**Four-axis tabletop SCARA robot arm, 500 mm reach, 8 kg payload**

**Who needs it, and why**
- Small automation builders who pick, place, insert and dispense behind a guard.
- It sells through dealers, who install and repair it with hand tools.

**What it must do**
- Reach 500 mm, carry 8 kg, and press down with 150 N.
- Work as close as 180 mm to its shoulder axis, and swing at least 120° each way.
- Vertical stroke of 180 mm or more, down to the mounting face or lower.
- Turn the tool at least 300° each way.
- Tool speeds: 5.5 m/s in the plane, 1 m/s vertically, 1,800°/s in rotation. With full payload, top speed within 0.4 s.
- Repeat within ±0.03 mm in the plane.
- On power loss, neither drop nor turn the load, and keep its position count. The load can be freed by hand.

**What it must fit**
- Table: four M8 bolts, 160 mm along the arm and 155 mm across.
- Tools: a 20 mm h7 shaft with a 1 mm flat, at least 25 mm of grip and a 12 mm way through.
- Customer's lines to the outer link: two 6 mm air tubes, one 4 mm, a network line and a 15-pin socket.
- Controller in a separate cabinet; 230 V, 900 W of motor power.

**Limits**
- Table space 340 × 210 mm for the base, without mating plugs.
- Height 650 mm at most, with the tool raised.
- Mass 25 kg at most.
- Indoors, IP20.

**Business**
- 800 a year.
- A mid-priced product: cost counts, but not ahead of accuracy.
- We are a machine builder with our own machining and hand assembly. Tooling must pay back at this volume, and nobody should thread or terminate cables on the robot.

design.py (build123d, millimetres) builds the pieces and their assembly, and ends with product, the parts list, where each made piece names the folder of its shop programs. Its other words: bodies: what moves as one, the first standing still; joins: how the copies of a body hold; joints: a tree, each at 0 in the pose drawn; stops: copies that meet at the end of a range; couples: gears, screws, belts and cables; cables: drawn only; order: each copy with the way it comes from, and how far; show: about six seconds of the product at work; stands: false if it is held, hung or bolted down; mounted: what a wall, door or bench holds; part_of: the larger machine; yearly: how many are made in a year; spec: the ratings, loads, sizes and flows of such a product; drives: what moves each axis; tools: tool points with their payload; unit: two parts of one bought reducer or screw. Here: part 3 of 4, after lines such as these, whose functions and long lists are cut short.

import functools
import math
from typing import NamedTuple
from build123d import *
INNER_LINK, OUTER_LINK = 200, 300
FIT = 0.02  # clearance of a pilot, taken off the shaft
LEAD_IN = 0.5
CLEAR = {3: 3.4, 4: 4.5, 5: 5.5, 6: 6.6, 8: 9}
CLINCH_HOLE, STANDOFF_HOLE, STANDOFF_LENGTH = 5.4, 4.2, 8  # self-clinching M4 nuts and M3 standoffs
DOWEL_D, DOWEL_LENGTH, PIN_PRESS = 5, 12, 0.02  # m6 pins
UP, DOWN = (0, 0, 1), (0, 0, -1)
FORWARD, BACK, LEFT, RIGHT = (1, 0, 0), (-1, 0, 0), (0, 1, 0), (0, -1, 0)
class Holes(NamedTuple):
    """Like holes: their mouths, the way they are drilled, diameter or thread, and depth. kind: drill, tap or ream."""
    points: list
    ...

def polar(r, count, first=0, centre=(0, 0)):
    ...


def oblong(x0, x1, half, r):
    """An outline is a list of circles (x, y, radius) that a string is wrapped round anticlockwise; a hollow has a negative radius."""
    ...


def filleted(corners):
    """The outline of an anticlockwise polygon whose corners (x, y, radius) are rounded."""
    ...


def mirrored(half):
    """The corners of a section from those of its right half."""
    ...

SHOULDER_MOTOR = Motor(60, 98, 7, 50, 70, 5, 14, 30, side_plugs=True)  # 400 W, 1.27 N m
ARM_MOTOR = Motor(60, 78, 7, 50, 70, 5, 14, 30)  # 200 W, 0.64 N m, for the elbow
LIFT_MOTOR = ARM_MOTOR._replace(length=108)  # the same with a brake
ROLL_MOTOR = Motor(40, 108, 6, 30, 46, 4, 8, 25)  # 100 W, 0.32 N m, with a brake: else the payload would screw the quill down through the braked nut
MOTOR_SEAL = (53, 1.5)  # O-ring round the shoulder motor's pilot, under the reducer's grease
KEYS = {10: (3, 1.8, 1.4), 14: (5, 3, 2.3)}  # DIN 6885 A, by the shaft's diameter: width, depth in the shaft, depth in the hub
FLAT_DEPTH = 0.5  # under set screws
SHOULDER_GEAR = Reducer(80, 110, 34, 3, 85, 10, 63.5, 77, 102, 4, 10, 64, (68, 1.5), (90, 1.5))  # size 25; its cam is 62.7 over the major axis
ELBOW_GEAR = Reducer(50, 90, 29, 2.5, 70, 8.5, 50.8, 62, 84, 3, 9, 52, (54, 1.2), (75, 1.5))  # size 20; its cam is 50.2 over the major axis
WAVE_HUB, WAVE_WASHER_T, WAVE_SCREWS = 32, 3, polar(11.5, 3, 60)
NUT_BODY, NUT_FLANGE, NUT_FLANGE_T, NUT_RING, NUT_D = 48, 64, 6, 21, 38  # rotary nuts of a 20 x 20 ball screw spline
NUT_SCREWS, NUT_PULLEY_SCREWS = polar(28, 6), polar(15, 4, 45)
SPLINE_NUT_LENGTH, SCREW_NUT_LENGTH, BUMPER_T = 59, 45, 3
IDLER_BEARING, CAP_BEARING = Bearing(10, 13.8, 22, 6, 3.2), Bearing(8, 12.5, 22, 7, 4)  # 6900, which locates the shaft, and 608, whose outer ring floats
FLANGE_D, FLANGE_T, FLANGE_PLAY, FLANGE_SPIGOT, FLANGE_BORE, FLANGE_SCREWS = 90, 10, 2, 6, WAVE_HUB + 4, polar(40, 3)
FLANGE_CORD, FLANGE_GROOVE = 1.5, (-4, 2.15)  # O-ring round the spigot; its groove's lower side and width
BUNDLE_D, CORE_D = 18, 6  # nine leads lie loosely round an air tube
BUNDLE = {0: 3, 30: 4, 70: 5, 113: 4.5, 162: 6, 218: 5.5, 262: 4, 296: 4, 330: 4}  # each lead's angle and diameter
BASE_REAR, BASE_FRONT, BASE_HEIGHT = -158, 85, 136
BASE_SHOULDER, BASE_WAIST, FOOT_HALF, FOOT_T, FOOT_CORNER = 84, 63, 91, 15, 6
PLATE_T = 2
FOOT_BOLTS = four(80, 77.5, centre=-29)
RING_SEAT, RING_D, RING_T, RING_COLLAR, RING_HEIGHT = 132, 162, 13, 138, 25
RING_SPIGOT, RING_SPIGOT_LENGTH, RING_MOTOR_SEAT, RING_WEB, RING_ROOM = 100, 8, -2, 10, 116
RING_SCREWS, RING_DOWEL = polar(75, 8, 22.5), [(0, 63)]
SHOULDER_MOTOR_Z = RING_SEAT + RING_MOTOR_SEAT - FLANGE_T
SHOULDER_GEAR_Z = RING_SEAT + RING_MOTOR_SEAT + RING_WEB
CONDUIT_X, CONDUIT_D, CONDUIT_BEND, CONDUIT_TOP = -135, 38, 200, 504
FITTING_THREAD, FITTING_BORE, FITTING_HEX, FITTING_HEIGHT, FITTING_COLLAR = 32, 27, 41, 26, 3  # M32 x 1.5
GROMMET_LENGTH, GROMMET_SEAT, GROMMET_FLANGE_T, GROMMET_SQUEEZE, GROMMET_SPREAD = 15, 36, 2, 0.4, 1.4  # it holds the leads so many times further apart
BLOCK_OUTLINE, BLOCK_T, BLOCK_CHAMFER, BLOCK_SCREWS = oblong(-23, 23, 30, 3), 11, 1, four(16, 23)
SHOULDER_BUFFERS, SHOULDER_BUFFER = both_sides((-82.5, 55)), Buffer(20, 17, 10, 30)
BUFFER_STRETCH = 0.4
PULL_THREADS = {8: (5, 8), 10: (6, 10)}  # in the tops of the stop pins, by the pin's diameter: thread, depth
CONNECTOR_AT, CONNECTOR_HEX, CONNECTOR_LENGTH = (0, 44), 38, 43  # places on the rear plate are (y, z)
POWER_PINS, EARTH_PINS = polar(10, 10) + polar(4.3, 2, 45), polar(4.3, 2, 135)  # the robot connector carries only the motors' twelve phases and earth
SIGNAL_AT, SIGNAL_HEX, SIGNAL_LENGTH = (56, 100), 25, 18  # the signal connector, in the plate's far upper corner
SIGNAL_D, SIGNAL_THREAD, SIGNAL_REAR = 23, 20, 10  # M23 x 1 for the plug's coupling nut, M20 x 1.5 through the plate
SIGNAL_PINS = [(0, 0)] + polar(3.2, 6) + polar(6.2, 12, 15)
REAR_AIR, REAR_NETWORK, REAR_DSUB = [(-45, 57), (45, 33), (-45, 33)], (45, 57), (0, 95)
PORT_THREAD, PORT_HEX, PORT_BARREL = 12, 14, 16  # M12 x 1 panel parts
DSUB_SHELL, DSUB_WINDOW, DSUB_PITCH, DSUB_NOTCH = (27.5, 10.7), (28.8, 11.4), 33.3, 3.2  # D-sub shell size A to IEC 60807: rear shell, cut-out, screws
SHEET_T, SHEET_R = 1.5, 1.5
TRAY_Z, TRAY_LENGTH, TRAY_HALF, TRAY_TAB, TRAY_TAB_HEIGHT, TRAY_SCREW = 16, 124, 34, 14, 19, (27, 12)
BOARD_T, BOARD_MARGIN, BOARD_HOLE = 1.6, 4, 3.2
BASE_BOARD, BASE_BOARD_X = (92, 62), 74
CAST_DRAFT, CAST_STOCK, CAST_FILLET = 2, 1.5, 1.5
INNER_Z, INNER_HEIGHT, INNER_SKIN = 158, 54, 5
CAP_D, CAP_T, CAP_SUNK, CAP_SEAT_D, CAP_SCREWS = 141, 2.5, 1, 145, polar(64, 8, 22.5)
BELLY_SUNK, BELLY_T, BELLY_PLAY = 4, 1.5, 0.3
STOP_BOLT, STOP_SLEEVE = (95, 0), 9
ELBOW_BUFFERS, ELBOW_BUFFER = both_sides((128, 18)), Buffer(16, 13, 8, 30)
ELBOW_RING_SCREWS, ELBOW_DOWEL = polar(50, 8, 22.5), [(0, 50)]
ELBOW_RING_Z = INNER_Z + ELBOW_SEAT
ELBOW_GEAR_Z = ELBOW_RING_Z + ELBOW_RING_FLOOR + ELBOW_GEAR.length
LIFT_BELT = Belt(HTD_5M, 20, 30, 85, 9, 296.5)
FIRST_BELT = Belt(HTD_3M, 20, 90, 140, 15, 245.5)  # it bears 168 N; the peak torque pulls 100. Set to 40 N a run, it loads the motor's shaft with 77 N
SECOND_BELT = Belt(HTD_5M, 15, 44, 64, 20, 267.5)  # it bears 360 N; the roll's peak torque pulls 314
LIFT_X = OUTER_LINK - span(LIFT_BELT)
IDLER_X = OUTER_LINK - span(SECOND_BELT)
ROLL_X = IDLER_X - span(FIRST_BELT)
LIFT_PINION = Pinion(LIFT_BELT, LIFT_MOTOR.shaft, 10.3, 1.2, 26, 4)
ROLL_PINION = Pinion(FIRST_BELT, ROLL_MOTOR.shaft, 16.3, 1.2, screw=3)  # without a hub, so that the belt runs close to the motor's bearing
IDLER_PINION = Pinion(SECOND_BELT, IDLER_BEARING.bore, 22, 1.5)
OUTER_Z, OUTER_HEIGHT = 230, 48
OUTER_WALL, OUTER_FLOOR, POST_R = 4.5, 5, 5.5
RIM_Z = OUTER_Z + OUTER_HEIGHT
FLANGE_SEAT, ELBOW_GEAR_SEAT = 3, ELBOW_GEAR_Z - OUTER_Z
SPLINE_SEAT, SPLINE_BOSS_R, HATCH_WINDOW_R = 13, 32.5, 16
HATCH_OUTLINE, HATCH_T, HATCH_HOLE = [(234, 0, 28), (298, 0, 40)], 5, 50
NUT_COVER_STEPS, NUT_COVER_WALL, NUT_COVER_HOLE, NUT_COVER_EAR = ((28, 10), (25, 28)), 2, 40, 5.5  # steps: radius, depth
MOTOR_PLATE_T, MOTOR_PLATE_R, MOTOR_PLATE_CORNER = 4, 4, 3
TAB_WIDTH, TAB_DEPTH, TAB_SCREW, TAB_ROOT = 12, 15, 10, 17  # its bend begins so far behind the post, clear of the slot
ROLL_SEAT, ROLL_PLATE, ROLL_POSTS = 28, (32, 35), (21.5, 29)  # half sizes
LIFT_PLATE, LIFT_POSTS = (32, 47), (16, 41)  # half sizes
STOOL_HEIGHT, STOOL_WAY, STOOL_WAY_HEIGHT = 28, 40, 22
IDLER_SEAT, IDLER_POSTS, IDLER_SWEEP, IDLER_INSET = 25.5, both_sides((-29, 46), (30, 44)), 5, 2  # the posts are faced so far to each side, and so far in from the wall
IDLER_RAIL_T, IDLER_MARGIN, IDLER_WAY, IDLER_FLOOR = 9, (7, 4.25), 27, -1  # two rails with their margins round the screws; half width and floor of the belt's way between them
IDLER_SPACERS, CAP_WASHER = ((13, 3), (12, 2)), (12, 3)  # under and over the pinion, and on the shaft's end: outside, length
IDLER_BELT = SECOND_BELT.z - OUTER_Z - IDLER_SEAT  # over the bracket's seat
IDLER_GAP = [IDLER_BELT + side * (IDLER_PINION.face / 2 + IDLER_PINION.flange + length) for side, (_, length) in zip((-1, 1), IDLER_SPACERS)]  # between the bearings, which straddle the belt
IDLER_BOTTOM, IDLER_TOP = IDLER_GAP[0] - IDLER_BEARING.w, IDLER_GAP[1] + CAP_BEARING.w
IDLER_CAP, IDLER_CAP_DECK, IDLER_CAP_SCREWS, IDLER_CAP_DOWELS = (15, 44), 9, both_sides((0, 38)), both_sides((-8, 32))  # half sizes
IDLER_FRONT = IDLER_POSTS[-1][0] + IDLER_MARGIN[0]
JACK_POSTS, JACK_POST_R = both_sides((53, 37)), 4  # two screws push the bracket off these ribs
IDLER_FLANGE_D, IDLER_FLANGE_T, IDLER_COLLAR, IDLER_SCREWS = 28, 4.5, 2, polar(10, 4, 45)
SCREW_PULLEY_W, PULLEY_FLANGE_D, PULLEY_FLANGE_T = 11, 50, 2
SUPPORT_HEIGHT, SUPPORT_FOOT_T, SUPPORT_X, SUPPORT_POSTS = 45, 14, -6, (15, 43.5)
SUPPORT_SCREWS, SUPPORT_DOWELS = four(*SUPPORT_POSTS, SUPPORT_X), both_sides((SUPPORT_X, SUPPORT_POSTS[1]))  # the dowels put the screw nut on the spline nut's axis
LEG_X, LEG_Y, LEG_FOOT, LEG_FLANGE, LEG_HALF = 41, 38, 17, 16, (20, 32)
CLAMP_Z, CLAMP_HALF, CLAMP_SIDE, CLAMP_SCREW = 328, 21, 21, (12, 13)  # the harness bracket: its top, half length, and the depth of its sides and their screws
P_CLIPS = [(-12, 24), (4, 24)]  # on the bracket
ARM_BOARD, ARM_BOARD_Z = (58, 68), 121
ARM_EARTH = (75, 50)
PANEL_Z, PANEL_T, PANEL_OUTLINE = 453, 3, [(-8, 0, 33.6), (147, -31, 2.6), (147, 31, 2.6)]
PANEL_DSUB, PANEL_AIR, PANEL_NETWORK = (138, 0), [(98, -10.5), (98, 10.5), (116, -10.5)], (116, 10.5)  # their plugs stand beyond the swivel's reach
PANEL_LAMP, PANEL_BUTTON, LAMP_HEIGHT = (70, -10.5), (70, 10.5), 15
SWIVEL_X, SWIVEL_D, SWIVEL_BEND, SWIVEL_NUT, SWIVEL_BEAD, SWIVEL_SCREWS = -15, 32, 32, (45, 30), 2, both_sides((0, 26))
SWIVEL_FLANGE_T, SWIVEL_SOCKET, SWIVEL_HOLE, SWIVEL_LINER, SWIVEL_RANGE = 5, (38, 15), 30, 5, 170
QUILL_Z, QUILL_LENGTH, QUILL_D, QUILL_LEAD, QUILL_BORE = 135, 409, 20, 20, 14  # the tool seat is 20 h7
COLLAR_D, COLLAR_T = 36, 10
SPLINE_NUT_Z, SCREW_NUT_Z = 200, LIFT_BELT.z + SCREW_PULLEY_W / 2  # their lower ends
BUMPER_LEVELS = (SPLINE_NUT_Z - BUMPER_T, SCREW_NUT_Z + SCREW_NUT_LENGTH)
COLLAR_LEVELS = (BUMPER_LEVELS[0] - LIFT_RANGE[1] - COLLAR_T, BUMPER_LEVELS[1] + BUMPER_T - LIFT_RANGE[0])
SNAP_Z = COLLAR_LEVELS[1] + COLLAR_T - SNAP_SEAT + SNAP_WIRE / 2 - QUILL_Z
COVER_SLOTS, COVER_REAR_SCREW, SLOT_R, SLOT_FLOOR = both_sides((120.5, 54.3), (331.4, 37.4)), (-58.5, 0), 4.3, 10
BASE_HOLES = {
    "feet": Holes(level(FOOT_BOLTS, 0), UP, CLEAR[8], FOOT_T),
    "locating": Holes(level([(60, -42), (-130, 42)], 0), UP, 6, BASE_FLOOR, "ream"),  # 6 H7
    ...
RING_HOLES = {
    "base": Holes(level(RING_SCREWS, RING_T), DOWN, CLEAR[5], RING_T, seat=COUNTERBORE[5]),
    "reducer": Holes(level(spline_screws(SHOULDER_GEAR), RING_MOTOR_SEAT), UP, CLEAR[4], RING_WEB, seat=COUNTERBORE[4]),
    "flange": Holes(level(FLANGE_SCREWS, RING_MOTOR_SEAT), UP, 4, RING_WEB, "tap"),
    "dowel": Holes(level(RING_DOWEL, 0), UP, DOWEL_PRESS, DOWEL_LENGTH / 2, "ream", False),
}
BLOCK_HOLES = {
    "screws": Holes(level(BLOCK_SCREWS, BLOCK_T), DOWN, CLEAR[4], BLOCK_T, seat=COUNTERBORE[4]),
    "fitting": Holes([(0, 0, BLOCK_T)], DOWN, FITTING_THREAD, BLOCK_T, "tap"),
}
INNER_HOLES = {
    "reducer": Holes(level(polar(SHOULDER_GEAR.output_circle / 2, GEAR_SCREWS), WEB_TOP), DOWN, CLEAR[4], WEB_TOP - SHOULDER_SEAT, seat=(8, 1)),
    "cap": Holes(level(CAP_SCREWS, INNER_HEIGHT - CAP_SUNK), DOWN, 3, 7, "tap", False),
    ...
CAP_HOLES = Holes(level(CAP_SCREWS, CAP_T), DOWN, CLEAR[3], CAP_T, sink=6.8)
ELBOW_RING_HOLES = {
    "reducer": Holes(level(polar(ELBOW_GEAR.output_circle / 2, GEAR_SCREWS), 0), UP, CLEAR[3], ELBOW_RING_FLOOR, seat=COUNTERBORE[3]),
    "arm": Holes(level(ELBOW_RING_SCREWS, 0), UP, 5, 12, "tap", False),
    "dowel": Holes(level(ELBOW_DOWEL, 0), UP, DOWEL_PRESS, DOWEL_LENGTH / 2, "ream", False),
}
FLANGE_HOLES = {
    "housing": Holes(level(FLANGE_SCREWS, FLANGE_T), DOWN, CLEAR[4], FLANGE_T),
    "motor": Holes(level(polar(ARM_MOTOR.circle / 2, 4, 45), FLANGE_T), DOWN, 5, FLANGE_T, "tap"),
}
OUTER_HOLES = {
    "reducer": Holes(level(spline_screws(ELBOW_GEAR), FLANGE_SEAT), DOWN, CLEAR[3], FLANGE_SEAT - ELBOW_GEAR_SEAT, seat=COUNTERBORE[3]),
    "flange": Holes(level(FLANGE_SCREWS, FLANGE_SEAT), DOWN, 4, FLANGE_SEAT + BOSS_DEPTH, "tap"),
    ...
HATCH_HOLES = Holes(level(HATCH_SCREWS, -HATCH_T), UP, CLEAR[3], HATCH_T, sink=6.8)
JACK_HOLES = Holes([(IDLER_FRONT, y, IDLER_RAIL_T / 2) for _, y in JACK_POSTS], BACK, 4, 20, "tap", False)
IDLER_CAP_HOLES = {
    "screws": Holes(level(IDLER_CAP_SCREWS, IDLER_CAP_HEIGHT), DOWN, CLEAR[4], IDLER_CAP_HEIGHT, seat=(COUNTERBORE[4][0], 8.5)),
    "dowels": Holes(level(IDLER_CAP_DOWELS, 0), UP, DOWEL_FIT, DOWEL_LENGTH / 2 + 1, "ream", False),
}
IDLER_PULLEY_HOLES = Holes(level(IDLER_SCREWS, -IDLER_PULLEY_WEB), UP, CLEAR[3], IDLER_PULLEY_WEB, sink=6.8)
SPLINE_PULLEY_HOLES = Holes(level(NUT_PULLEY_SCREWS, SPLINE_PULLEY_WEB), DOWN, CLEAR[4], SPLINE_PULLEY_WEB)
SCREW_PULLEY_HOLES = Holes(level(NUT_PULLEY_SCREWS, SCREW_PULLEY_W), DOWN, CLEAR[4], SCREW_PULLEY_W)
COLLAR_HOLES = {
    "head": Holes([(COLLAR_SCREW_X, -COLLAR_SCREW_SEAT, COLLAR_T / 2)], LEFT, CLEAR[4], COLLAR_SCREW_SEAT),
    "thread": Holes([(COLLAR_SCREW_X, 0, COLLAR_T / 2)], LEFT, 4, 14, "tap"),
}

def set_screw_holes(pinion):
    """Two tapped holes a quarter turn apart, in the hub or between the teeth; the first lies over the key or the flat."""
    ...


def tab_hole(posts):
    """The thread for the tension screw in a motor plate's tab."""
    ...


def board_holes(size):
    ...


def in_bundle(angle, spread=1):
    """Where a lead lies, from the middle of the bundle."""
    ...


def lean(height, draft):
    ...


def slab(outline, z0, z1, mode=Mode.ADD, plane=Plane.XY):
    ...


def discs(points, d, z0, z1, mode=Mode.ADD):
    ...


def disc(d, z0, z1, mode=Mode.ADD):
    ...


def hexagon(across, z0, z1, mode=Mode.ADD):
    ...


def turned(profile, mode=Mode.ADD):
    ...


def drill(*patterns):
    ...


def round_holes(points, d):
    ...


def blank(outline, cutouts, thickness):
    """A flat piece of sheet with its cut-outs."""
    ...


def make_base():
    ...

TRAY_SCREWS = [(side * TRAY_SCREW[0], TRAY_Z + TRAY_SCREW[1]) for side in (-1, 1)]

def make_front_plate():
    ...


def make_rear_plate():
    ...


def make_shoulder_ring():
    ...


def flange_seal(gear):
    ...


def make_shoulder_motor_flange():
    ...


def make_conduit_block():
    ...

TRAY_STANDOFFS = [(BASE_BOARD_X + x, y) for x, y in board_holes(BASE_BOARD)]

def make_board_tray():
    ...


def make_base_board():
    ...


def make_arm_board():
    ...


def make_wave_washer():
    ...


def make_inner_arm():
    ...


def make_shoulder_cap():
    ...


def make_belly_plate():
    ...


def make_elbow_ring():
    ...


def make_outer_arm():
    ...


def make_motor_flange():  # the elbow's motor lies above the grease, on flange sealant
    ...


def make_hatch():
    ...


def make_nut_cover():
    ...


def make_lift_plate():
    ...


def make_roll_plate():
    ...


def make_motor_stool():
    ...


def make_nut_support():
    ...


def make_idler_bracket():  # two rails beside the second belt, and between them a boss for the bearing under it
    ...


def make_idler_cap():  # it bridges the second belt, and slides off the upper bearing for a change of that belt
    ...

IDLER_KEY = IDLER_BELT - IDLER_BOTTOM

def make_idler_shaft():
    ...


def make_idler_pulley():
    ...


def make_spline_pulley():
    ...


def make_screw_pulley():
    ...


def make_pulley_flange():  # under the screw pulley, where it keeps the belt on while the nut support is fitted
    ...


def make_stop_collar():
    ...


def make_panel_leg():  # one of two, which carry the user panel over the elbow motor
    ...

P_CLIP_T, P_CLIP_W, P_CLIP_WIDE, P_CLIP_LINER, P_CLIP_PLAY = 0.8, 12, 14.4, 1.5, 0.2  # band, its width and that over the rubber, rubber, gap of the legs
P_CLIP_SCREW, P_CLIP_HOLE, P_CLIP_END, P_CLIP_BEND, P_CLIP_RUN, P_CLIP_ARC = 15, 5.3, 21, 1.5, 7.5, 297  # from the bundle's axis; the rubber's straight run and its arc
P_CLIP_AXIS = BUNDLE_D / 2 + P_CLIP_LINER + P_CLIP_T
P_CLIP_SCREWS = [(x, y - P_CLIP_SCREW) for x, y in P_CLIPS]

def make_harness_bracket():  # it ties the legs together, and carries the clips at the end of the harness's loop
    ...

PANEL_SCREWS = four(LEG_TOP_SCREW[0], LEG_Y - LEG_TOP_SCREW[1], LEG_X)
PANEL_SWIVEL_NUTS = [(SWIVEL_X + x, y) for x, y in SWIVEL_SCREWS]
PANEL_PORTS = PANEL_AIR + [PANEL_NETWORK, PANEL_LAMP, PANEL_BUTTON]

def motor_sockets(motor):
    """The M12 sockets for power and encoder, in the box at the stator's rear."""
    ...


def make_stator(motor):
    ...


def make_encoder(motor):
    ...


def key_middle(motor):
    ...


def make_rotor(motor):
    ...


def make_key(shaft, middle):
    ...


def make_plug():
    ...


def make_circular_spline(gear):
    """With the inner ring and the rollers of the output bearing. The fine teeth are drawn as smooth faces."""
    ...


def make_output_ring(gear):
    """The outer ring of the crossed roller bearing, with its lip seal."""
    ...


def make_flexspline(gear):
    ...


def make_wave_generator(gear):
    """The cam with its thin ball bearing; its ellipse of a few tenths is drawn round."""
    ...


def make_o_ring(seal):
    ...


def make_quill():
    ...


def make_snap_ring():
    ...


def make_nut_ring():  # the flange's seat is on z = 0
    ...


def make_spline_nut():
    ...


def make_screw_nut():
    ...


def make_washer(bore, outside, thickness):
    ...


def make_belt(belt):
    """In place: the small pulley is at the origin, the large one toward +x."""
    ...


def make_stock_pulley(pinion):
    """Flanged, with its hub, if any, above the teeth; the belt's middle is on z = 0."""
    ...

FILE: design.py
def ball_track(bearing, play, mode):
    with Locations((0, 0, bearing.w / 2)):
        Torus((bearing.bore + bearing.d) / 4, bearing.ball / 2 + play, mode=mode)


def make_bearing_inner(bearing):
    bore, land, w = bearing.bore / 2, bearing.land / 2, bearing.w
    with BuildPart() as ring:
        turned([(bore, 0, 0.3), (land, 0), (land, w), (bore, w, 0.3)])
        ball_track(bearing, FIT, Mode.SUBTRACT)
    return ring.part


def make_bearing_outer(bearing):
    """With its balls and its two sunk shields."""
    land, r, w = bearing.land / 2 + 0.03, bearing.d / 2, bearing.w
    with BuildPart() as ring:
        turned([(land, 0.3), (r - 2, 0.3), (r - 2, 0), (r, 0, 0.3), (r, w, 0.3), (r - 2, w), (r - 2, w - 0.3), (land, w - 0.3)])
        ball_track(bearing, 0, Mode.ADD)  # the balls as one ring
    return ring.part


INTERNAL_CIRCLIP_T = 1  # ring thickness
INTERNAL_CIRCLIP_LUG = 4.2  # height of the lugs, across the ring
INTERNAL_CIRCLIP_B = 2.5  # ring's width opposite the gap
INTERNAL_CIRCLIP_HOLE = 2  # plier holes
INTERNAL_CIRCLIP_GROOVE = 23  # groove diameter
INTERNAL_CIRCLIP_GAP = 5.1  # gap between the lugs, fitted


def make_internal_circlip_ring():
    outer = INTERNAL_CIRCLIP_GROOVE / 2  # it presses on the groove's floor
    reach, across = outer - INTERNAL_CIRCLIP_LUG + INTERNAL_CIRCLIP_HOLE, INTERNAL_CIRCLIP_GAP / 2 + INTERNAL_CIRCLIP_HOLE  # a plier hole from the middle of the ring, and of the gap
    turn = math.asin(across / reach)
    with BuildPart() as ring:
        with BuildSketch() as flat:
            Circle(outer + INTERNAL_CIRCLIP_B)
            with Locations((0, -0.2 * INTERNAL_CIRCLIP_B)):
                Circle(outer - 0.8 * INTERNAL_CIRCLIP_B, mode=Mode.SUBTRACT)  # off centre: the ring thins towards its lugs
            with Locations(Location((0, 0, 0), (0, 0, math.degrees(turn)))):
                with Locations((-INTERNAL_CIRCLIP_GAP / 4, -outer)):
                    Rectangle(2 * INTERNAL_CIRCLIP_HOLE + INTERNAL_CIRCLIP_GAP / 2, 2 * INTERNAL_CIRCLIP_LUG)
            mirror(about=Plane.YZ)
            Circle(outer, mode=Mode.INTERSECT)
            Rectangle(INTERNAL_CIRCLIP_GAP, 2 * outer, align=(Align.CENTER, Align.MAX), mode=Mode.SUBTRACT)
            fillet(flat.vertices(), 0.2 * INTERNAL_CIRCLIP_B)
            with Locations(*[(side * across, -reach * math.cos(turn)) for side in (-1, 1)]):
                Circle(INTERNAL_CIRCLIP_HOLE / 2, mode=Mode.SUBTRACT)  # for the pliers
        extrude(amount=INTERNAL_CIRCLIP_T)
    return ring.part


# ---------------------------------------------------------------- bought: fittings and panel parts, outside toward +z
def make_buffer(buffer):
    with BuildPart() as sleeve:
        disc(buffer.d, 0, buffer.height)
        fillet(sleeve.edges().group_by(Axis.Z)[-1], 1)
        Hole((buffer.pin - BUFFER_STRETCH) / 2)
    return sleeve.part


def hexagon_body(across, height, bevel):
    hexagon(across, 0, height)
    turned([(0, 0), (across * 0.6, 0), (across * 0.6, height - bevel), (across / 2 - 0.3, height), (0, height)], Mode.INTERSECT)


def make_conduit_fitting():
    with BuildPart() as fitting:
        hexagon_body(FITTING_HEX, FITTING_HEIGHT, 2.5)
        disc(FITTING_HEX + 5, 0, FITTING_COLLAR)
        disc(FITTING_THREAD, -BLOCK_T, 0)
        disc(CONDUIT_D + 0.4, 8, FITTING_HEIGHT, Mode.SUBTRACT)
        Hole(FITTING_BORE / 2)
    return fitting.part


def make_harness_clamp():  # a rubber bush in the conduit's fitting that grips each lead; its flange is shut in between block and base
    r = (FITTING_BORE + GROMMET_SQUEEZE) / 2
    with BuildPart() as clamp:
        disc(GROMMET_SEAT - 1, -GROMMET_FLANGE_T, 0)
        turned([(0, 0), (r, 0), (r, GROMMET_LENGTH, 1), (0, GROMMET_LENGTH)])
        for angle, d in {None: CORE_D, **BUNDLE}.items():
            with Locations(in_bundle(angle, GROMMET_SPREAD)):
                Hole((d - GROMMET_SQUEEZE) / 2)
    return clamp.part


def make_p_clip_band():  # the bundle runs along y, and the screw stands at +x
    t = P_CLIP_T
    r, bend, upper = P_CLIP_AXIS - t / 2, P_CLIP_BEND + t / 2, 1.5 * t + P_CLIP_PLAY  # to the middle of the band: the loop, the upper leg's bend and that leg
    fall = math.degrees(math.asin((P_CLIP_AXIS - upper - bend) / (r + bend)))
    knee = (r + bend) * math.cos(math.radians(fall))
    with BuildPart() as band:
        with BuildLine(Plane.XZ) as path:
            Line((P_CLIP_END, t / 2), (0, t / 2))
            CenterArc((0, P_CLIP_AXIS), r, -90, -270 - fall)
            CenterArc((knee, upper + bend), bend, 180 - fall, 90 + fall)
            Line((knee, upper), (P_CLIP_END, upper))
        with BuildSketch(Plane((P_CLIP_END, 0, t / 2), x_dir=LEFT, z_dir=BACK)):
            Rectangle(P_CLIP_W, t)
        sweep(path=path.line)
        discs([(P_CLIP_SCREW, 0)], P_CLIP_HOLE, 0, upper + t, Mode.SUBTRACT)
        fillet(band.edges().filter_by(Axis.Z).group_by(Axis.X)[-1], 0.4 * P_CLIP_W)
    return band.part


def make_p_clip_liner():  # a rubber channel that grips the band's edges
    t = P_CLIP_T
    with BuildPart() as liner:
        with BuildSketch(Plane.YZ) as channel:
            with Locations((0, P_CLIP_LINER / 2)):
                Rectangle(P_CLIP_WIDE, P_CLIP_LINER + 2 * t)
            with Locations((0, t / 2)):
                Rectangle(P_CLIP_W + 0.1, t + 0.1, mode=Mode.SUBTRACT)
            with Locations((0, -t / 2)):
                Rectangle(P_CLIP_W - 4, 2 * t, mode=Mode.SUBTRACT)
        extrude(amount=P_CLIP_RUN)
        revolve(channel.sketch, axis=Axis((0, 0, P_CLIP_AXIS), LEFT), revolution_arc=P_CLIP_ARC)
        split(bisect_by=Plane.XY)  # the screw presses the lips flat on the bracket
    return liner.part


def swivel_spigot(play):
    r, top = SWIVEL_D / 2 + play, SWIVEL_SOCKET[1] + 1
    return [(0, 4 - play), (r, 4 - play), (r, 7 - play), (r + 1.2, 7 - play), (r + 1.2, 10 + play), (r, 10 + play), (r, top), (0, top)]


def make_swivel_socket():
    (x0, y0), (x1, y1) = SWIVEL_SCREWS
    r = SWIVEL_SOCKET[0] / 2 + 2
    with BuildPart() as socket:
        slab([(x0, y0, 6), (0, 0, r), (x1, y1, 6), (0, 0, r)], 0, SWIVEL_FLANGE_T)
        turned([(0, 0), (r - 2, 0), (r - 2, SWIVEL_SOCKET[1], 1), (0, SWIVEL_SOCKET[1])])
        turned(swivel_spigot(0.1), Mode.SUBTRACT)
        disc(SWIVEL_HOLE - 0.2, -SWIVEL_LINER, 0)  # it lines the panel's hole
        Hole(FITTING_BORE / 2)
        fillet(socket.edges().group_by(Axis.Z)[0], 0.6)
        discs(SWIVEL_SCREWS, CLEAR[4], 0, SWIVEL_FLANGE_T, Mode.SUBTRACT)
    return socket.part

def make_swivel_elbow():
    rise, (nut_d, nut_length) = SWIVEL_SOCKET[1] + 1, SWIVEL_NUT
    mouth = Plane((-SWIVEL_BEND, 0, rise + SWIVEL_BEND), z_dir=BACK)
    with BuildPart() as nut:
        disc(nut_d, 0, nut_length)
        fillet(nut.edges().filter_by(GeomType.CIRCLE), 2)
        discs(polar(nut_d / 2 + 3, 8, 22.5), 9, 0, nut_length, Mode.SUBTRACT)  # flutes between eight broad ribs, for the fingers
        disc(CONDUIT_D + 0.4, 8, nut_length, Mode.SUBTRACT)
        Hole(FITTING_BORE / 2)
        turned([(SWIVEL_D / 2 - 1, -SWIVEL_BEAD), (SWIVEL_D / 2 + SWIVEL_BEAD, -SWIVEL_BEAD, 1), (SWIVEL_D / 2 + SWIVEL_BEAD, 0), (SWIVEL_D / 2 - 1, 0)])
    with BuildPart() as elbow:
        turned(swivel_spigot(0))
        Hole(FITTING_BORE / 2)
        with BuildSketch(Plane.XY.offset(rise)):
            Circle(SWIVEL_D / 2)
            Circle(FITTING_BORE / 2, mode=Mode.SUBTRACT)
        revolve(axis=Axis((-SWIVEL_BEND, 0, rise), RIGHT), revolution_arc=90)
        add(mouth * nut.part)
    return elbow.part


def make_connector():
    floor = CONNECTOR_LENGTH - 16
    with BuildPart() as connector:
        hexagon_body(CONNECTOR_HEX, CONNECTOR_LENGTH, 5)
        disc(FITTING_THREAD, -12, 0)
        disc(30, floor, CONNECTOR_LENGTH, Mode.SUBTRACT)
        slab(oblong(0, 16.5, 1.5, 0), floor + 4, CONNECTOR_LENGTH, Mode.SUBTRACT)  # one keyway, so that the plug enters one way only
        discs(POWER_PINS + EARTH_PINS, 3.5, floor, floor + 3)  # the insert's collars lengthen the creepage
        discs(POWER_PINS, 1.5, floor, floor + 10)
        discs(EARTH_PINS, 1.5, floor, floor + 12)  # they make first and break last
    return connector.part


def make_signal_connector():
    floor = SIGNAL_LENGTH - 12
    with BuildPart() as connector:
        hexagon_body(SIGNAL_HEX, 4, 0.6)
        turned([(0, -SIGNAL_REAR), (SIGNAL_THREAD / 2, -SIGNAL_REAR, LEAD_IN), (SIGNAL_THREAD / 2, 0), (SIGNAL_D / 2, 0), (SIGNAL_D / 2, SIGNAL_LENGTH, LEAD_IN), (0, SIGNAL_LENGTH)])
        disc(18, floor, SIGNAL_LENGTH, Mode.SUBTRACT)
        slab(oblong(0, 10, 1, 0), floor + 4, SIGNAL_LENGTH, Mode.SUBTRACT)  # keyway
        discs(SIGNAL_PINS, 1, floor, floor + 6)
    return connector.part


def make_nut(d, across, height):
    with BuildPart() as nut:
        hexagon_body(across, height, 0.15 * height)
        Hole(d / 2)
    return nut.part


def make_air_bulkhead(tube):
    with BuildPart() as union:
        hexagon_body(PORT_HEX, 6, 0.6)
        turned([(0, -PORT_BARREL), (PORT_THREAD / 2, -PORT_BARREL, LEAD_IN), (PORT_THREAD / 2, 10), (4.2, 10), (4.2, 11.5), (5.5, 11.5), (5.5, 13, LEAD_IN), (0, 13)])
        Hole(tube / 2)
    return union.part


def make_network_socket():
    with BuildPart() as socket:
        hexagon_body(PORT_HEX, 4, 0.6)
        disc(PORT_THREAD, -PORT_BARREL, 11)
        discs(polar(2.5, 4, 45), 1.2, 4, 11, Mode.SUBTRACT)
    return socket.part


def make_lamp():
    with BuildPart() as lamp:
        disc(PORT_THREAD, -PORT_BARREL, LAMP_HEIGHT)
        fillet(lamp.edges().group_by(Axis.Z)[-1], 2)
        disc(PORT_HEX + 1, 0, 3)
    return lamp.part


def make_button():
    with BuildPart() as button:
        turned([(0, -PORT_BARREL), (PORT_THREAD / 2, -PORT_BARREL), (PORT_THREAD / 2, 0), (7.5, 0), (7.5, 2, 1), (4.5, 2), (4.5, 5, LEAD_IN), (0, 5)])
    return button.part


DSUB_POSTS, DSUB_FLANGE_T, DSUB_SHELL_DEPTH, DSUB_REAR, JACK_POST_STUD = [(side * DSUB_PITCH / 2, 0) for side in (-1, 1)], 0.9, 4.5, 11, 6.4


def make_dsub():  # its flange lies on the outside of the panel, on z = 0
    with BuildPart() as socket:
        blank(oblong(-19.6, 19.6, 6.2, 1), round_holes(DSUB_POSTS, 3.1), DSUB_FLANGE_T)
        slab(filleted(mirrored([(11.2, -4, 2), (12.6, 4, 2)])), -DSUB_REAR, 7)
        slab(oblong(-DSUB_SHELL[0] / 2, DSUB_SHELL[0] / 2, DSUB_SHELL[1] / 2, 3), -DSUB_SHELL_DEPTH, 0)
        discs([(2.77 * (k - 3.5), 1.4) for k in range(8)] + [(2.77 * (k - 3), -1.4) for k in range(7)], 1.1, 2, 7, Mode.SUBTRACT)
    return socket.part


def make_jack_post():  # the user's plug is screwed to it
    with BuildPart() as post:
        hexagon_body(5, 5, 0.3)
        turned([(0, -JACK_POST_STUD), (1.5, -JACK_POST_STUD, 0.3), (1.5, 0), (0, 0)])
        disc(3, 1, 5, Mode.SUBTRACT)
    return post.part


def make_ring_terminal():
    with BuildPart() as terminal:
        blank([(0, 0, 4.25), (9, 0, 1.7)], [[(0, 0, 2.15)]], 0.8)
        slab([(0, 2.4, 2.3)], 7.5, 18, plane=Plane.YZ)
    return terminal.part


# ---------------------------------------------------------------- bought: screws
CAP_HEADS = {3: (5.5, 2.5), 4: (7, 3), 5: (8.5, 4), 6: (10, 5), 8: (13, 6)}  # ISO 4762: head, key
SEMS, WASHER_D, WASHER_T = "cap screw with captive washer,", 9, 0.8
BUTTON_HEADS = {3: (5.7, 1.65, 2), 4: (7.6, 2.2, 2.5)}  # ISO 7380: head, height, key
HEX_HEAD = 2.8  # ISO 4017 M4


@functools.cache
def make_screw(standard, d, length):
    r = d / 2
    shank = [(0, -length), (r, -length, 0.12 * d)]
    with BuildPart() as screw:
        if standard == SEMS:
            disc(WASHER_D, -WASHER_T, 0)
        if standard in ("ISO4762", SEMS):
            head, key = CAP_HEADS[d]
            turned([*shank, (r, 0), (head / 2, 0), (head / 2, d, 0.1 * d), (0, d)])
            hexagon(key, 0.45 * d, d, Mode.SUBTRACT)
        elif standard == "ISO7380":
            head, height, key = BUTTON_HEADS[d]
            turned([*shank, (r, 0), (head / 2, 0), (head / 2, 0.15 * height), (0.42 * head, 0.55 * height), (0.25 * head, height), (0, height)])
            hexagon(key, 0.3 * height, height, Mode.SUBTRACT)
        elif standard == "ISO10642":
            turned([*shank, (r, -0.62 * d), (1.12 * d, 0), (0, 0)])
            hexagon(2, -0.44 * d, 0, Mode.SUBTRACT)
        elif standard == "ISO4017":
            hexagon_body(7, HEX_HEAD, 0.4)
            turned([*shank, (r, 0), (0, 0)])
        else:
            turned([*shank, (r, 0), (0, 0)])
            hexagon(r, -0.39 * length, 0, Mode.SUBTRACT)
    return screw.part


def make_dowel(d, length, *holes):
    with BuildPart() as dowel:
        turned([(0, 0), (d / 2, 0, LEAD_IN), (d / 2, length, LEAD_IN), (0, length)])
        drill(*holes)
    return dowel.part


def make_clinch_nut():
    with BuildPart() as nut:
        turned([(2, -0.9), (CLINCH_HOLE / 2, -0.9), (CLINCH_HOLE / 2, 0), (3.95, 0), (3.95, 2), (2, 2)])
    return nut.part


# ---------------------------------------------------------------- where the pieces stand
def facing(point, way):
    return Plane(point, z_dir=way).location


def heads(holes, above=0):
    """The places of screws in these holes: on the counterbore's floor, or so far above the mouth."""
    return [facing(Vector(p) + Vector(holes.way) * (holes.seat[1] - above), -Vector(holes.way)) for p in holes.points]


def upright(points, z):
    return [Pos(x, y, z) for x, y in points]


def hanging(points, z):
    return [Pos(x, y, z) * FLIP for x, y in points]


def on(place, places):
    return [place * p for p in places]


def behind(places, wall):
    return [at * Pos(0, 0, -wall) * FLIP for at in places]


def set_screws(at, pinion, over, length):
    """The places of a pulley's set screws: the first bears so far over the shaft's round, on a key or a flat, and the second on the round."""
    return [at * heads(holes, pinion.bore / 2 - math.hypot(*holes.points[0][:2]) + seat + length)[0] for holes, seat in zip(set_screw_holes(pinion), (over, 0))]


def pull_thread(buffer):
    """The thread by which a stop pin is pulled out; it ends above the link's face, where the pin is bent most."""
    d, depth = PULL_THREADS[buffer.pin]
    return Holes([(0, 0, buffer.pin_length)], DOWN, d, depth, "tap", False)


def stop_pins(points, z, buffer):
    return several(upright(points, z + buffer.height - buffer.pin_length), make_dowel(buffer.pin, buffer.pin_length, pull_thread(buffer)))


FLIP, HALF_TURN, TO_RIGHT = Rot(180, 0, 0), Rot(0, 0, 180), Rot(0, 0, -90)
ELBOW = Pos(INNER_LINK, 0, 0)
NOSE = Pos(INNER_LINK + OUTER_LINK, 0, 0)
AT_FRONT_PLATE = Plane.YZ.offset(BASE_FRONT).location
AT_REAR_PLATE = Plane.YZ.offset(BASE_REAR - PLATE_T).location
AT_TRAY = Pos(BASE_REAR, 0, TRAY_Z)
AT_BASE_BOARD = AT_TRAY * Pos(BASE_BOARD_X, 0, STANDOFF_LENGTH)
AT_BLOCK = Pos(CONDUIT_X, 0, BASE_HEIGHT)
AT_BASE_EARTH = Plane(BASE_HOLES["earth"].points[0], x_dir=DOWN, z_dir=BACK).location
AT_RING = Pos(0, 0, RING_SEAT)
AT_SHOULDER_FLANGE = AT_RING * Pos(0, 0, RING_MOTOR_SEAT) * FLIP
AT_SHOULDER_MOTOR = Pos(0, 0, SHOULDER_MOTOR_Z) * HALF_TURN
AT_SHOULDER_GEAR = Pos(0, 0, SHOULDER_GEAR_Z) * HALF_TURN
AT_INNER = Pos(0, 0, INNER_Z)
AT_CAP = AT_INNER * Pos(0, 0, INNER_HEIGHT - CAP_SUNK)
AT_BELLY = AT_INNER * Pos(0, 0, BELLY_SUNK - BELLY_T)
AT_ELBOW_RING = ELBOW * Pos(0, 0, ELBOW_RING_Z)
AT_ELBOW_GEAR = ELBOW * Pos(0, 0, ELBOW_GEAR_Z) * HALF_TURN * FLIP
AT_OUTER = ELBOW * Pos(0, 0, OUTER_Z)
AT_FLANGE = AT_OUTER * Pos(0, 0, FLANGE_SEAT)
AT_ELBOW_MOTOR = AT_FLANGE * Pos(0, 0, FLANGE_T) * HALF_TURN * FLIP
AT_NUT_COVER = NOSE * Pos(0, 0, OUTER_Z - HATCH_T)
AT_SPLINE_RING = NOSE * Pos(0, 0, OUTER_Z + SPLINE_SEAT)
AT_SPLINE_PULLEY = NOSE * Pos(0, 0, SPLINE_NUT_Z + SPLINE_NUT_LENGTH)
AT_SUPPORT = NOSE * Pos(0, 0, RIM_Z)
AT_SCREW_RING = AT_SUPPORT * Pos(0, 0, SUPPORT_HEIGHT)
AT_SCREW_PULLEY = NOSE * Pos(0, 0, SCREW_NUT_Z) * TO_RIGHT * FLIP
AT_QUILL = NOSE * Pos(0, 0, QUILL_Z)
AT_COLLARS = [NOSE * Pos(0, 0, z) * Rot(0, 0, 90) for z in COLLAR_LEVELS]
AT_IDLER = AT_OUTER * Pos(IDLER_X, 0, IDLER_SEAT)
AT_IDLER_SHAFT = AT_IDLER * Pos(0, 0, IDLER_BOTTOM) * HALF_TURN
AT_IDLER_PULLEY = AT_IDLER_SHAFT * Pos(0, 0, -IDLER_COLLAR - IDLER_FLANGE_T)
AT_IDLER_PINION = AT_IDLER * Pos(0, 0, IDLER_BELT) * HALF_TURN
AT_IDLER_BEARING, AT_CAP_BEARING = (AT_IDLER * Pos(0, 0, z) for z in (IDLER_BOTTOM, IDLER_GAP[1]))
AT_IDLER_CAP = AT_IDLER * Pos(0, 0, IDLER_RAIL_T)
AT_ROLL_PLATE = AT_OUTER * Pos(ROLL_X, 0, ROLL_SEAT)
AT_ROLL_MOTOR = AT_ROLL_PLATE * Pos(0, 0, MOTOR_PLATE_T) * TO_RIGHT * FLIP
AT_ROLL_PINION = ELBOW * Pos(ROLL_X, 0, FIRST_BELT.z) * TO_RIGHT
AT_LIFT_PLATE = ELBOW * Pos(LIFT_X, 0, RIM_Z)
AT_STOOL = AT_LIFT_PLATE * Pos(0, 0, MOTOR_PLATE_T)
AT_LIFT_MOTOR = AT_STOOL * Pos(0, 0, STOOL_HEIGHT) * FLIP
AT_LIFT_PULLEY = ELBOW * Pos(LIFT_X, 0, LIFT_BELT.z) * FLIP
AT_LEGS = [ELBOW * Pos(LEG_X, -LEG_Y, RIM_Z), ELBOW * Pos(LEG_X, LEG_Y, RIM_Z) * HALF_TURN]
AT_ARM_BOARD = AT_LEGS[0] * Plane((0, STANDOFF_LENGTH - SHEET_T, ARM_BOARD_Z), x_dir=BACK, z_dir=LEFT).location
AT_ARM_EARTH = ELBOW * Pos(*ARM_EARTH, RIM_Z) * Rot(0, 0, -20)
AT_CLAMP = ELBOW * Pos(LEG_X, 0, CLAMP_Z)
AT_CLAMP_SCREWS = [AT_CLAMP * facing((end * CLAMP_SCREW[0], side * (LEG_Y + SHEET_T), -CLAMP_SCREW[1]), (0, side, 0)) for side in (-1, 1) for end in (-1, 1)]
AT_P_CLIPS = [AT_CLAMP * Pos(x, y, 0) * TO_RIGHT for x, y in P_CLIPS]
AT_PANEL = ELBOW * Pos(0, 0, PANEL_Z)
AT_SWIVEL = AT_PANEL * Pos(SWIVEL_X, 0, PANEL_T)
AT_COVER = ELBOW * Pos(0, 0, RIM_Z)
AT_WAVE_WASHERS = [AT_SHOULDER_GEAR * Pos(0, 0, SHOULDER_GEAR.hub_end), AT_ELBOW_GEAR * Pos(0, 0, ELBOW_GEAR.hub_end)]
MOTORS = [(AT_SHOULDER_MOTOR, SHOULDER_MOTOR), (AT_ELBOW_MOTOR, ARM_MOTOR), (AT_LIFT_MOTOR, LIFT_MOTOR), (AT_ROLL_MOTOR, ROLL_MOTOR)]
AT_POWER_PLUGS, AT_ENCODER_PLUGS = ([at * heads(motor_sockets(motor))[k] for at, motor in MOTORS] for k in (0, 1))
AT_REAR_PORTS = on(AT_REAR_PLATE, hanging(REAR_AIR + [REAR_NETWORK], 0))
AT_PANEL_PORTS = on(AT_PANEL, upright(PANEL_PORTS, PANEL_T))
AT_CONNECTOR, AT_SIGNAL_CONNECTOR = on(AT_REAR_PLATE, hanging([CONNECTOR_AT, SIGNAL_AT], 0))
AT_DSUBS = [AT_REAR_PLATE * Pos(*REAR_DSUB) * FLIP, AT_PANEL * Pos(*PANEL_DSUB, PANEL_T) * Rot(0, 0, 90)]
AT_CLINCH_NUTS = ([facing((BASE_REAR + SHEET_T, y, z), FORWARD) for y, z in TRAY_SCREWS] + on(AT_PANEL, hanging(PANEL_SCREWS, -SHEET_T) + hanging(PANEL_SWIVEL_NUTS, 0))
                  + behind(AT_CLAMP_SCREWS, 2 * SHEET_T))
AT_STANDOFFS = on(AT_TRAY, upright(TRAY_STANDOFFS, 0)) + on(AT_ARM_BOARD, upright(board_holes(ARM_BOARD), -STANDOFF_LENGTH))
TENSIONERS = [(AT_ROLL_PLATE, ROLL_POSTS), (AT_LIFT_PLATE, LIFT_POSTS)]
TENSION_LENGTH = 25
JACK_REACH = JACK_POSTS[0][0] - JACK_POST_R - lean(OUTER_HEIGHT - IDLER_SEAT - IDLER_RAIL_T / 2 + 3.2, CAST_DRAFT) - HEX_HEAD - IDLER_FRONT  # their heads bear on the ribs
AT_DOWELS = (on(AT_RING, upright(RING_DOWEL, 0)) + on(AT_ELBOW_RING, upright(ELBOW_DOWEL, 0))
             + on(AT_SUPPORT, upright(SUPPORT_DOWELS, 0)) + on(AT_IDLER_CAP, upright(IDLER_CAP_DOWELS, 0)))


def motor_screws(at, motor):
    return on(at, hanging(polar(motor.circle / 2, 4, 45), -motor.flange))


SCREWS = {  # name: standard, thread, length, places; those of the drives and stops are class 12.9 and go in with threadlocker
    "Foot bolt": ("ISO4762", 8, FOOT_T, upright(FOOT_BOLTS, FOOT_T)),  # drawn as far as the table, which takes their thread
    "Front plate screw": ("ISO4762", 4, 10, heads(BASE_HOLES["front plate"], PLATE_T)),
    "Rear plate screw": ("ISO4762", 4, 10, heads(BASE_HOLES["rear plate"], PLATE_T)),
    "Tray screw": ("ISO7380", 4, 6, on(AT_REAR_PLATE, hanging(TRAY_SCREWS, 0))),
    "Board screw": ("ISO7380", 3, 8, on(AT_BASE_BOARD, upright(board_holes(BASE_BOARD), BOARD_T)) + on(AT_ARM_BOARD, upright(board_holes(ARM_BOARD), BOARD_T))),
    "Earth screw": ("ISO4762", 4, 8, [at * Pos(0, 0, 0.8) for at in (AT_BASE_EARTH, AT_ARM_EARTH)]),
    "Block screw": ("ISO4762", 4, 16, on(AT_BLOCK, heads(BLOCK_HOLES["screws"]))),
    "Ring screw": ("ISO4762", 5, 16, on(AT_RING, heads(RING_HOLES["base"]))),
    "Shoulder spline screw": ("ISO4762", 4, 16, on(AT_RING, heads(RING_HOLES["reducer"]))),
    "Motor screw": ("ISO4762", 5, 16, [p for at, motor in MOTORS[:2] for p in motor_screws(at, motor)]),
    "Shaft end screw": ("ISO4762", 5, 12, [at * Pos(0, 0, WAVE_WASHER_T) for at in AT_WAVE_WASHERS]),
    "Wave washer screw": ("ISO4762", 3, 10, [at * p for at in AT_WAVE_WASHERS for p in upright(WAVE_SCREWS, WAVE_WASHER_T)]),
    "Shoulder output screw": ("ISO4762", 4, 25, on(AT_INNER, heads(INNER_HOLES["reducer"]))),
    "Cap screw": ("ISO10642", 3, 8, on(AT_CAP, heads(CAP_HOLES))),
    "Belly plate screw": ("ISO7380", 3, 8, on(AT_INNER, heads(INNER_HOLES["belly plate"], BELLY_T))),
    "Stop bolt": ("ISO4762", 8, 25, on(AT_INNER, heads(INNER_HOLES["stop"], BELLY_T + STOP_SLEEVE))),
    "Elbow ring screw": ("ISO4762", 5, 20, on(AT_INNER, heads(INNER_HOLES["elbow ring"]))),
    "Elbow output screw": ("ISO4762", 3, 20, on(AT_ELBOW_RING, heads(ELBOW_RING_HOLES["reducer"]))),
    "Elbow spline screw": ("ISO4762", 3, 16, on(AT_OUTER, heads(OUTER_HOLES["reducer"]))),
    "Flange screw": ("ISO4762", 4, 16, [p for at in (AT_SHOULDER_FLANGE, AT_FLANGE) for p in on(at, heads(FLANGE_HOLES["housing"]))]),
    "Nut ring screw": ("ISO4762", 4, 16, [at * p for at in (AT_SPLINE_RING, AT_SCREW_RING) for p in upright(NUT_SCREWS, NUT_FLANGE_T)]),
    "Spline pulley screw": ("ISO4762", 4, 16, on(AT_SPLINE_PULLEY, heads(SPLINE_PULLEY_HOLES))),
    "Screw pulley screw": ("ISO4762", 4, 20, on(AT_SCREW_PULLEY, heads(SCREW_PULLEY_HOLES, PULLEY_FLANGE_T))),
    "Idler pulley screw": ("ISO10642", 3, 6, on(AT_IDLER_PULLEY, heads(IDLER_PULLEY_HOLES))),
    "Idler end screw": ("ISO4762", 4, 12, [AT_IDLER * Pos(0, 0, IDLER_TOP + CAP_WASHER[1])]),
    "Idler cap screw": ("ISO4762", 4, 25, on(AT_IDLER_CAP, heads(IDLER_CAP_HOLES["screws"]))),
    "Idler bracket screw": (SEMS, 4, 20, on(AT_OUTER, heads(OUTER_HOLES["idler"], IDLER_RAIL_T + WASHER_T))),
    "Motor plate screw": (SEMS, 4, 12, [p for name in ("roll plate", "lift plate") for p in on(AT_OUTER, heads(OUTER_HOLES[name], MOTOR_PLATE_T + WASHER_T))]),
    "Tension screw": ("ISO4017", 4, TENSION_LENGTH, [at * facing((-posts[0] - POST_R - lean(TAB_SCREW + 2, CAST_DRAFT) - TENSION_LENGTH, posts[1], -TAB_SCREW), BACK) for at, posts in TENSIONERS]
                      + on(AT_IDLER, heads(JACK_HOLES, JACK_REACH))),
    "Roll motor screw": ("ISO4762", 4, 10, motor_screws(*MOTORS[3])),
    "Pinion set screw": ("ISO4026", ROLL_PINION.screw, 3, set_screws(AT_ROLL_PINION, ROLL_PINION, -FLAT_DEPTH, 3)),
    "Lift pulley set screw": ("ISO4026", LIFT_PINION.screw, 4, set_screws(AT_LIFT_PULLEY, LIFT_PINION, KEYS[LIFT_PINION.bore][0] - KEYS[LIFT_PINION.bore][1], 4)),
    "Stool screw": ("ISO4762", 5, 40, motor_screws(*MOTORS[2])),
    "Support screw": ("ISO4762", 4, 25, on(AT_OUTER, heads(OUTER_HOLES["support"], SUPPORT_FOOT_T))),
    "Collar screw": ("ISO4762", 4, 10, [at * heads(COLLAR_HOLES["head"])[0] for at in AT_COLLARS]),
    "Hatch screw": ("ISO10642", 3, 10, on(AT_OUTER, heads(HATCH_HOLES))),
    "Nut cover screw": ("ISO7380", 3, 12, on(AT_OUTER, heads(OUTER_HOLES["nut cover"], HATCH_T + NUT_COVER_WALL))),
    "Leg screw": ("ISO4762", 4, 10, on(AT_OUTER, heads(OUTER_HOLES["legs"], SHEET_T))),
    "Harness bracket screw": ("ISO7380", 4, 6, AT_CLAMP_SCREWS),
    "P-clip screw": ("ISO4762", 4, 8, on(AT_CLAMP, upright(P_CLIP_SCREWS, 2 * P_CLIP_T + P_CLIP_PLAY))),  # an M5 head would not pass the clip's loop
    "Panel screw": ("ISO7380", 4, 8, on(AT_PANEL, upright(PANEL_SCREWS, PANEL_T))),
    "Swivel screw": ("ISO7380", 4, 10, on(AT_SWIVEL, upright(SWIVEL_SCREWS, SWIVEL_FLANGE_T))),
    "Cover screw": ("ISO4762", 4, 20, on(AT_OUTER, heads(OUTER_HOLES["cover"], SLOT_FLOOR))),
}


def screws(name):
    *size, places = SCREWS[name]
    return [place * make_screw(*size) for place in places]


def several(places, piece):
    return [place * piece for place in places]


def seal_place(at, seal, z, way):
    return at * Pos(0, 0, z + way * 0.4 * seal[1])


def flange_seal_place(at):
    return at * Pos(0, 0, FLANGE_GROOVE[0] + FLANGE_GROOVE[1] / 2)


if __name__ == "__main__":
    assembly = Compound(children=[
        make_base(),  # Base-1
        AT_FRONT_PLATE * make_front_plate(),  # Front plate-1
        AT_REAR_PLATE * make_rear_plate(),  # Rear plate-1
        AT_TRAY * make_board_tray(),  # Board tray-1
        AT_BASE_BOARD * make_base_board(),  # Base board-1
        AT_CONNECTOR * make_connector(),  # Robot connector-1
        AT_CONNECTOR * Pos(0, 0, -PLATE_T) * FLIP * make_nut(FITTING_THREAD, 36, 5),  # Connector nut-1
        AT_SIGNAL_CONNECTOR * make_signal_connector(),  # Signal connector-1
        AT_SIGNAL_CONNECTOR * Pos(0, 0, -PLATE_T) * FLIP * make_nut(SIGNAL_THREAD, 24, 4),  # Signal connector nut-1
        AT_BLOCK * make_harness_clamp(),  # Harness clamp-1
        AT_BLOCK * make_conduit_block(),  # Conduit block-1
        AT_BLOCK * Pos(0, 0, BLOCK_T) * make_conduit_fitting(),  # Conduit fitting-1
        *stop_pins(SHOULDER_BUFFERS, BASE_HEIGHT, SHOULDER_BUFFER),  # Shoulder stop pin
        *several(upright(SHOULDER_BUFFERS, BASE_HEIGHT), make_buffer(SHOULDER_BUFFER)),  # Shoulder buffer
        AT_RING * make_shoulder_ring(),  # Shoulder ring-1
        *several([at * Pos(0, 0, -DOWEL_LENGTH / 2) for at in AT_DOWELS], make_dowel(DOWEL_D, DOWEL_LENGTH)),  # Dowel
        AT_SHOULDER_FLANGE * make_shoulder_motor_flange(),  # Shoulder motor flange-1
        flange_seal_place(AT_SHOULDER_FLANGE) * make_o_ring(flange_seal(SHOULDER_GEAR)),  # Shoulder flange O-ring-1
        AT_SHOULDER_MOTOR * make_stator(SHOULDER_MOTOR),  # Shoulder motor stator-1
        AT_SHOULDER_MOTOR * make_rotor(SHOULDER_MOTOR),  # Shoulder motor rotor-1
        AT_SHOULDER_MOTOR * make_encoder(SHOULDER_MOTOR),  # Shoulder motor encoder-1
        AT_SHOULDER_GEAR * make_circular_spline(SHOULDER_GEAR),  # Shoulder circular spline-1
        AT_SHOULDER_GEAR * make_output_ring(SHOULDER_GEAR),  # Shoulder output bearing ring-1
        AT_SHOULDER_GEAR * make_flexspline(SHOULDER_GEAR),  # Shoulder flexspline-1
        AT_SHOULDER_GEAR * make_wave_generator(SHOULDER_GEAR),  # Shoulder wave generator-1
        seal_place(AT_SHOULDER_GEAR, SHOULDER_GEAR.spline_seal, 0, 1) * make_o_ring(SHOULDER_GEAR.spline_seal),  # Shoulder spline O-ring-1
        seal_place(AT_SHOULDER_GEAR, SHOULDER_GEAR.hat_seal, SHOULDER_GEAR.length, -1) * make_o_ring(SHOULDER_GEAR.hat_seal),  # Shoulder output O-ring-1
        seal_place(AT_SHOULDER_MOTOR, MOTOR_SEAL, 0, 1) * make_o_ring(MOTOR_SEAL),  # Shoulder motor O-ring-1
        *several([at for at, _ in MOTORS[:3]], make_key(ARM_MOTOR.shaft, key_middle(ARM_MOTOR))),  # Key
        *several(AT_WAVE_WASHERS, make_wave_washer()),  # Wave generator washer

        AT_INNER * make_inner_arm(),  # Inner arm-1
        AT_CAP * make_shoulder_cap(),  # Shoulder cap-1
        AT_BELLY * make_belly_plate(),  # Belly plate-1
        AT_BELLY * Pos(*STOP_BOLT) * FLIP * make_washer(8.4, 13, STOP_SLEEVE),  # Stop sleeve-1
        *stop_pins(ELBOW_BUFFERS, INNER_Z + INNER_HEIGHT, ELBOW_BUFFER),  # Elbow stop pin
        *several(upright(ELBOW_BUFFERS, INNER_Z + INNER_HEIGHT), make_buffer(ELBOW_BUFFER)),  # Elbow buffer
        AT_ELBOW_RING * make_elbow_ring(),  # Elbow ring-1
        AT_ELBOW_GEAR * make_circular_spline(ELBOW_GEAR),  # Elbow circular spline-1
        AT_ELBOW_GEAR * make_output_ring(ELBOW_GEAR),  # Elbow output bearing ring-1
        AT_ELBOW_GEAR * make_flexspline(ELBOW_GEAR),  # Elbow flexspline-1
        AT_ELBOW_GEAR * make_wave_generator(ELBOW_GEAR),  # Elbow wave generator-1
        seal_place(AT_ELBOW_GEAR, ELBOW_GEAR.spline_seal, 0, 1) * make_o_ring(ELBOW_GEAR.spline_seal),  # Elbow spline O-ring-1
        seal_place(AT_ELBOW_GEAR, ELBOW_GEAR.hat_seal, ELBOW_GEAR.length, -1) * make_o_ring(ELBOW_GEAR.hat_seal),  # Elbow output O-ring-1
        AT_OUTER * make_outer_arm(),  # Outer arm-1
        AT_FLANGE * make_motor_flange(),  # Motor flange-1
        flange_seal_place(AT_FLANGE) * make_o_ring(flange_seal(ELBOW_GEAR)),  # Elbow flange O-ring-1
        AT_ELBOW_MOTOR * make_stator(ARM_MOTOR),  # Arm motor stator-1
        AT_ELBOW_MOTOR * make_rotor(ARM_MOTOR),  # Arm motor rotor-1
        AT_ELBOW_MOTOR * make_encoder(ARM_MOTOR),  # Arm motor encoder-1
        AT_OUTER * make_hatch(),  # Hatch-1
        AT_NUT_COVER * make_nut_cover(),  # Nut cover-1
        AT_SPLINE_RING * make_nut_ring(),  # Spline nut bearing ring-1
        NOSE * Pos(0, 0, SPLINE_NUT_Z) * make_spline_nut(),  # Spline nut-1
        AT_SPLINE_PULLEY * make_spline_pulley(),  # Spline pulley-1
        AT_SUPPORT * make_nut_support(),  # Nut support-1
        AT_SCREW_RING * make_nut_ring(),  # Screw nut bearing ring-1
        NOSE * Pos(0, 0, SCREW_NUT_Z) * make_screw_nut(),  # Screw nut-1
        AT_SCREW_PULLEY * make_screw_pulley(),  # Screw pulley-1
        AT_SCREW_PULLEY * Pos(0, 0, SCREW_PULLEY_W) * make_pulley_flange(),  # Pulley flange-1
        AT_QUILL * make_quill(),  # Quill-1
        AT_QUILL * Pos(0, 0, SNAP_Z) * make_snap_ring(),  # Quill snap ring-1
        *several(AT_COLLARS, make_stop_collar()),  # Stop collar
        *several([NOSE * Pos(0, 0, z) for z in BUMPER_LEVELS], make_washer(QUILL_D + 2, COLLAR_D, BUMPER_T)),  # Quill bumper
        AT_IDLER * make_idler_bracket(),  # Idler bracket-1
        AT_IDLER_BEARING * make_bearing_outer(IDLER_BEARING),  # Idler bearing outer ring-1
        AT_IDLER_BEARING * make_bearing_inner(IDLER_BEARING),  # Idler bearing inner ring-1
        AT_IDLER * Pos(0, 0, IDLER_GAP[0]) * make_internal_circlip_ring(),  # Bore circlip-1
        AT_IDLER_CAP * make_idler_cap(),  # Idler cap-1
        AT_CAP_BEARING * make_bearing_outer(CAP_BEARING),  # Cap bearing outer ring-1
        AT_CAP_BEARING * make_bearing_inner(CAP_BEARING),  # Cap bearing inner ring-1
        AT_IDLER_SHAFT * make_idler_shaft(),  # Idler shaft-1
        AT_IDLER_SHAFT * make_key(IDLER_PINION.bore, IDLER_KEY),  # Idler key-1
        AT_IDLER * Pos(0, 0, IDLER_GAP[0]) * make_washer(IDLER_BEARING.bore + 0.1, *IDLER_SPACERS[0]),  # Idler spacer-1
        AT_CAP_BEARING * FLIP * make_washer(CAP_BEARING.bore + 0.1, *IDLER_SPACERS[1]),  # Cap bearing spacer-1
        AT_IDLER * Pos(0, 0, IDLER_TOP) * make_washer(4.3, *CAP_WASHER),  # Idler end washer-1
        AT_IDLER_PULLEY * make_idler_pulley(),  # Idler pulley-1
        AT_IDLER_PINION * make_stock_pulley(IDLER_PINION),  # Idler small pulley-1
        AT_ROLL_PLATE * make_roll_plate(),  # Roll motor plate-1
        AT_ROLL_MOTOR * make_stator(ROLL_MOTOR),  # Roll motor stator-1
        AT_ROLL_MOTOR * make_rotor(ROLL_MOTOR),  # Roll motor rotor-1
        AT_ROLL_MOTOR * make_encoder(ROLL_MOTOR),  # Roll motor encoder-1
        AT_ROLL_PINION * make_stock_pulley(ROLL_PINION),  # Roll motor pulley-1
        ELBOW * Pos(ROLL_X, 0, FIRST_BELT.z) * make_belt(FIRST_BELT),  # First roll belt-1
        ELBOW * Pos(IDLER_X, 0, SECOND_BELT.z) * make_belt(SECOND_BELT),  # Second roll belt-1
        AT_LIFT_PLATE * make_lift_plate(),  # Lift motor plate-1
        AT_STOOL * make_motor_stool(),  # Motor stool-1
        AT_LIFT_MOTOR * make_stator(LIFT_MOTOR),  # Lift motor stator-1
        AT_LIFT_MOTOR * make_rotor(LIFT_MOTOR),  # Lift motor rotor-1
        AT_LIFT_MOTOR * make_encoder(LIFT_MOTOR),  # Lift motor encoder-1
        AT_LIFT_PULLEY * make_stock_pulley(LIFT_PINION),  # Lift pulley-1
        AT_LIFT_PULLEY * make_belt(LIFT_BELT),  # Lift belt-1
        *several([at * heads(tab_hole(posts))[0] for at, posts in TENSIONERS] + on(AT_IDLER, heads(JACK_HOLES)), make_nut(4, 7, 3.2)),  # Tension nut
        *several(AT_POWER_PLUGS, make_plug()),  # Power plug
        *several(AT_ENCODER_PLUGS, make_plug()),  # Encoder plug
        *several(AT_LEGS, make_panel_leg()),  # Panel leg
        AT_CLAMP * make_harness_bracket(),  # Harness bracket-1
        *several(AT_P_CLIPS, make_p_clip_band()),  # P-clip band
        *several(AT_P_CLIPS, make_p_clip_liner()),  # P-clip liner
        AT_ARM_BOARD * make_arm_board(),  # Arm board-1
        *several(AT_STANDOFFS, make_washer(3, STANDOFF_HOLE, STANDOFF_LENGTH)),  # Standoff
        *several(AT_CLINCH_NUTS + on(AT_CLAMP, hanging(P_CLIP_SCREWS, -SHEET_T)), make_clinch_nut()),  # Clinch nut
        *several([AT_BASE_EARTH, AT_ARM_EARTH], make_ring_terminal()),  # Earth terminal
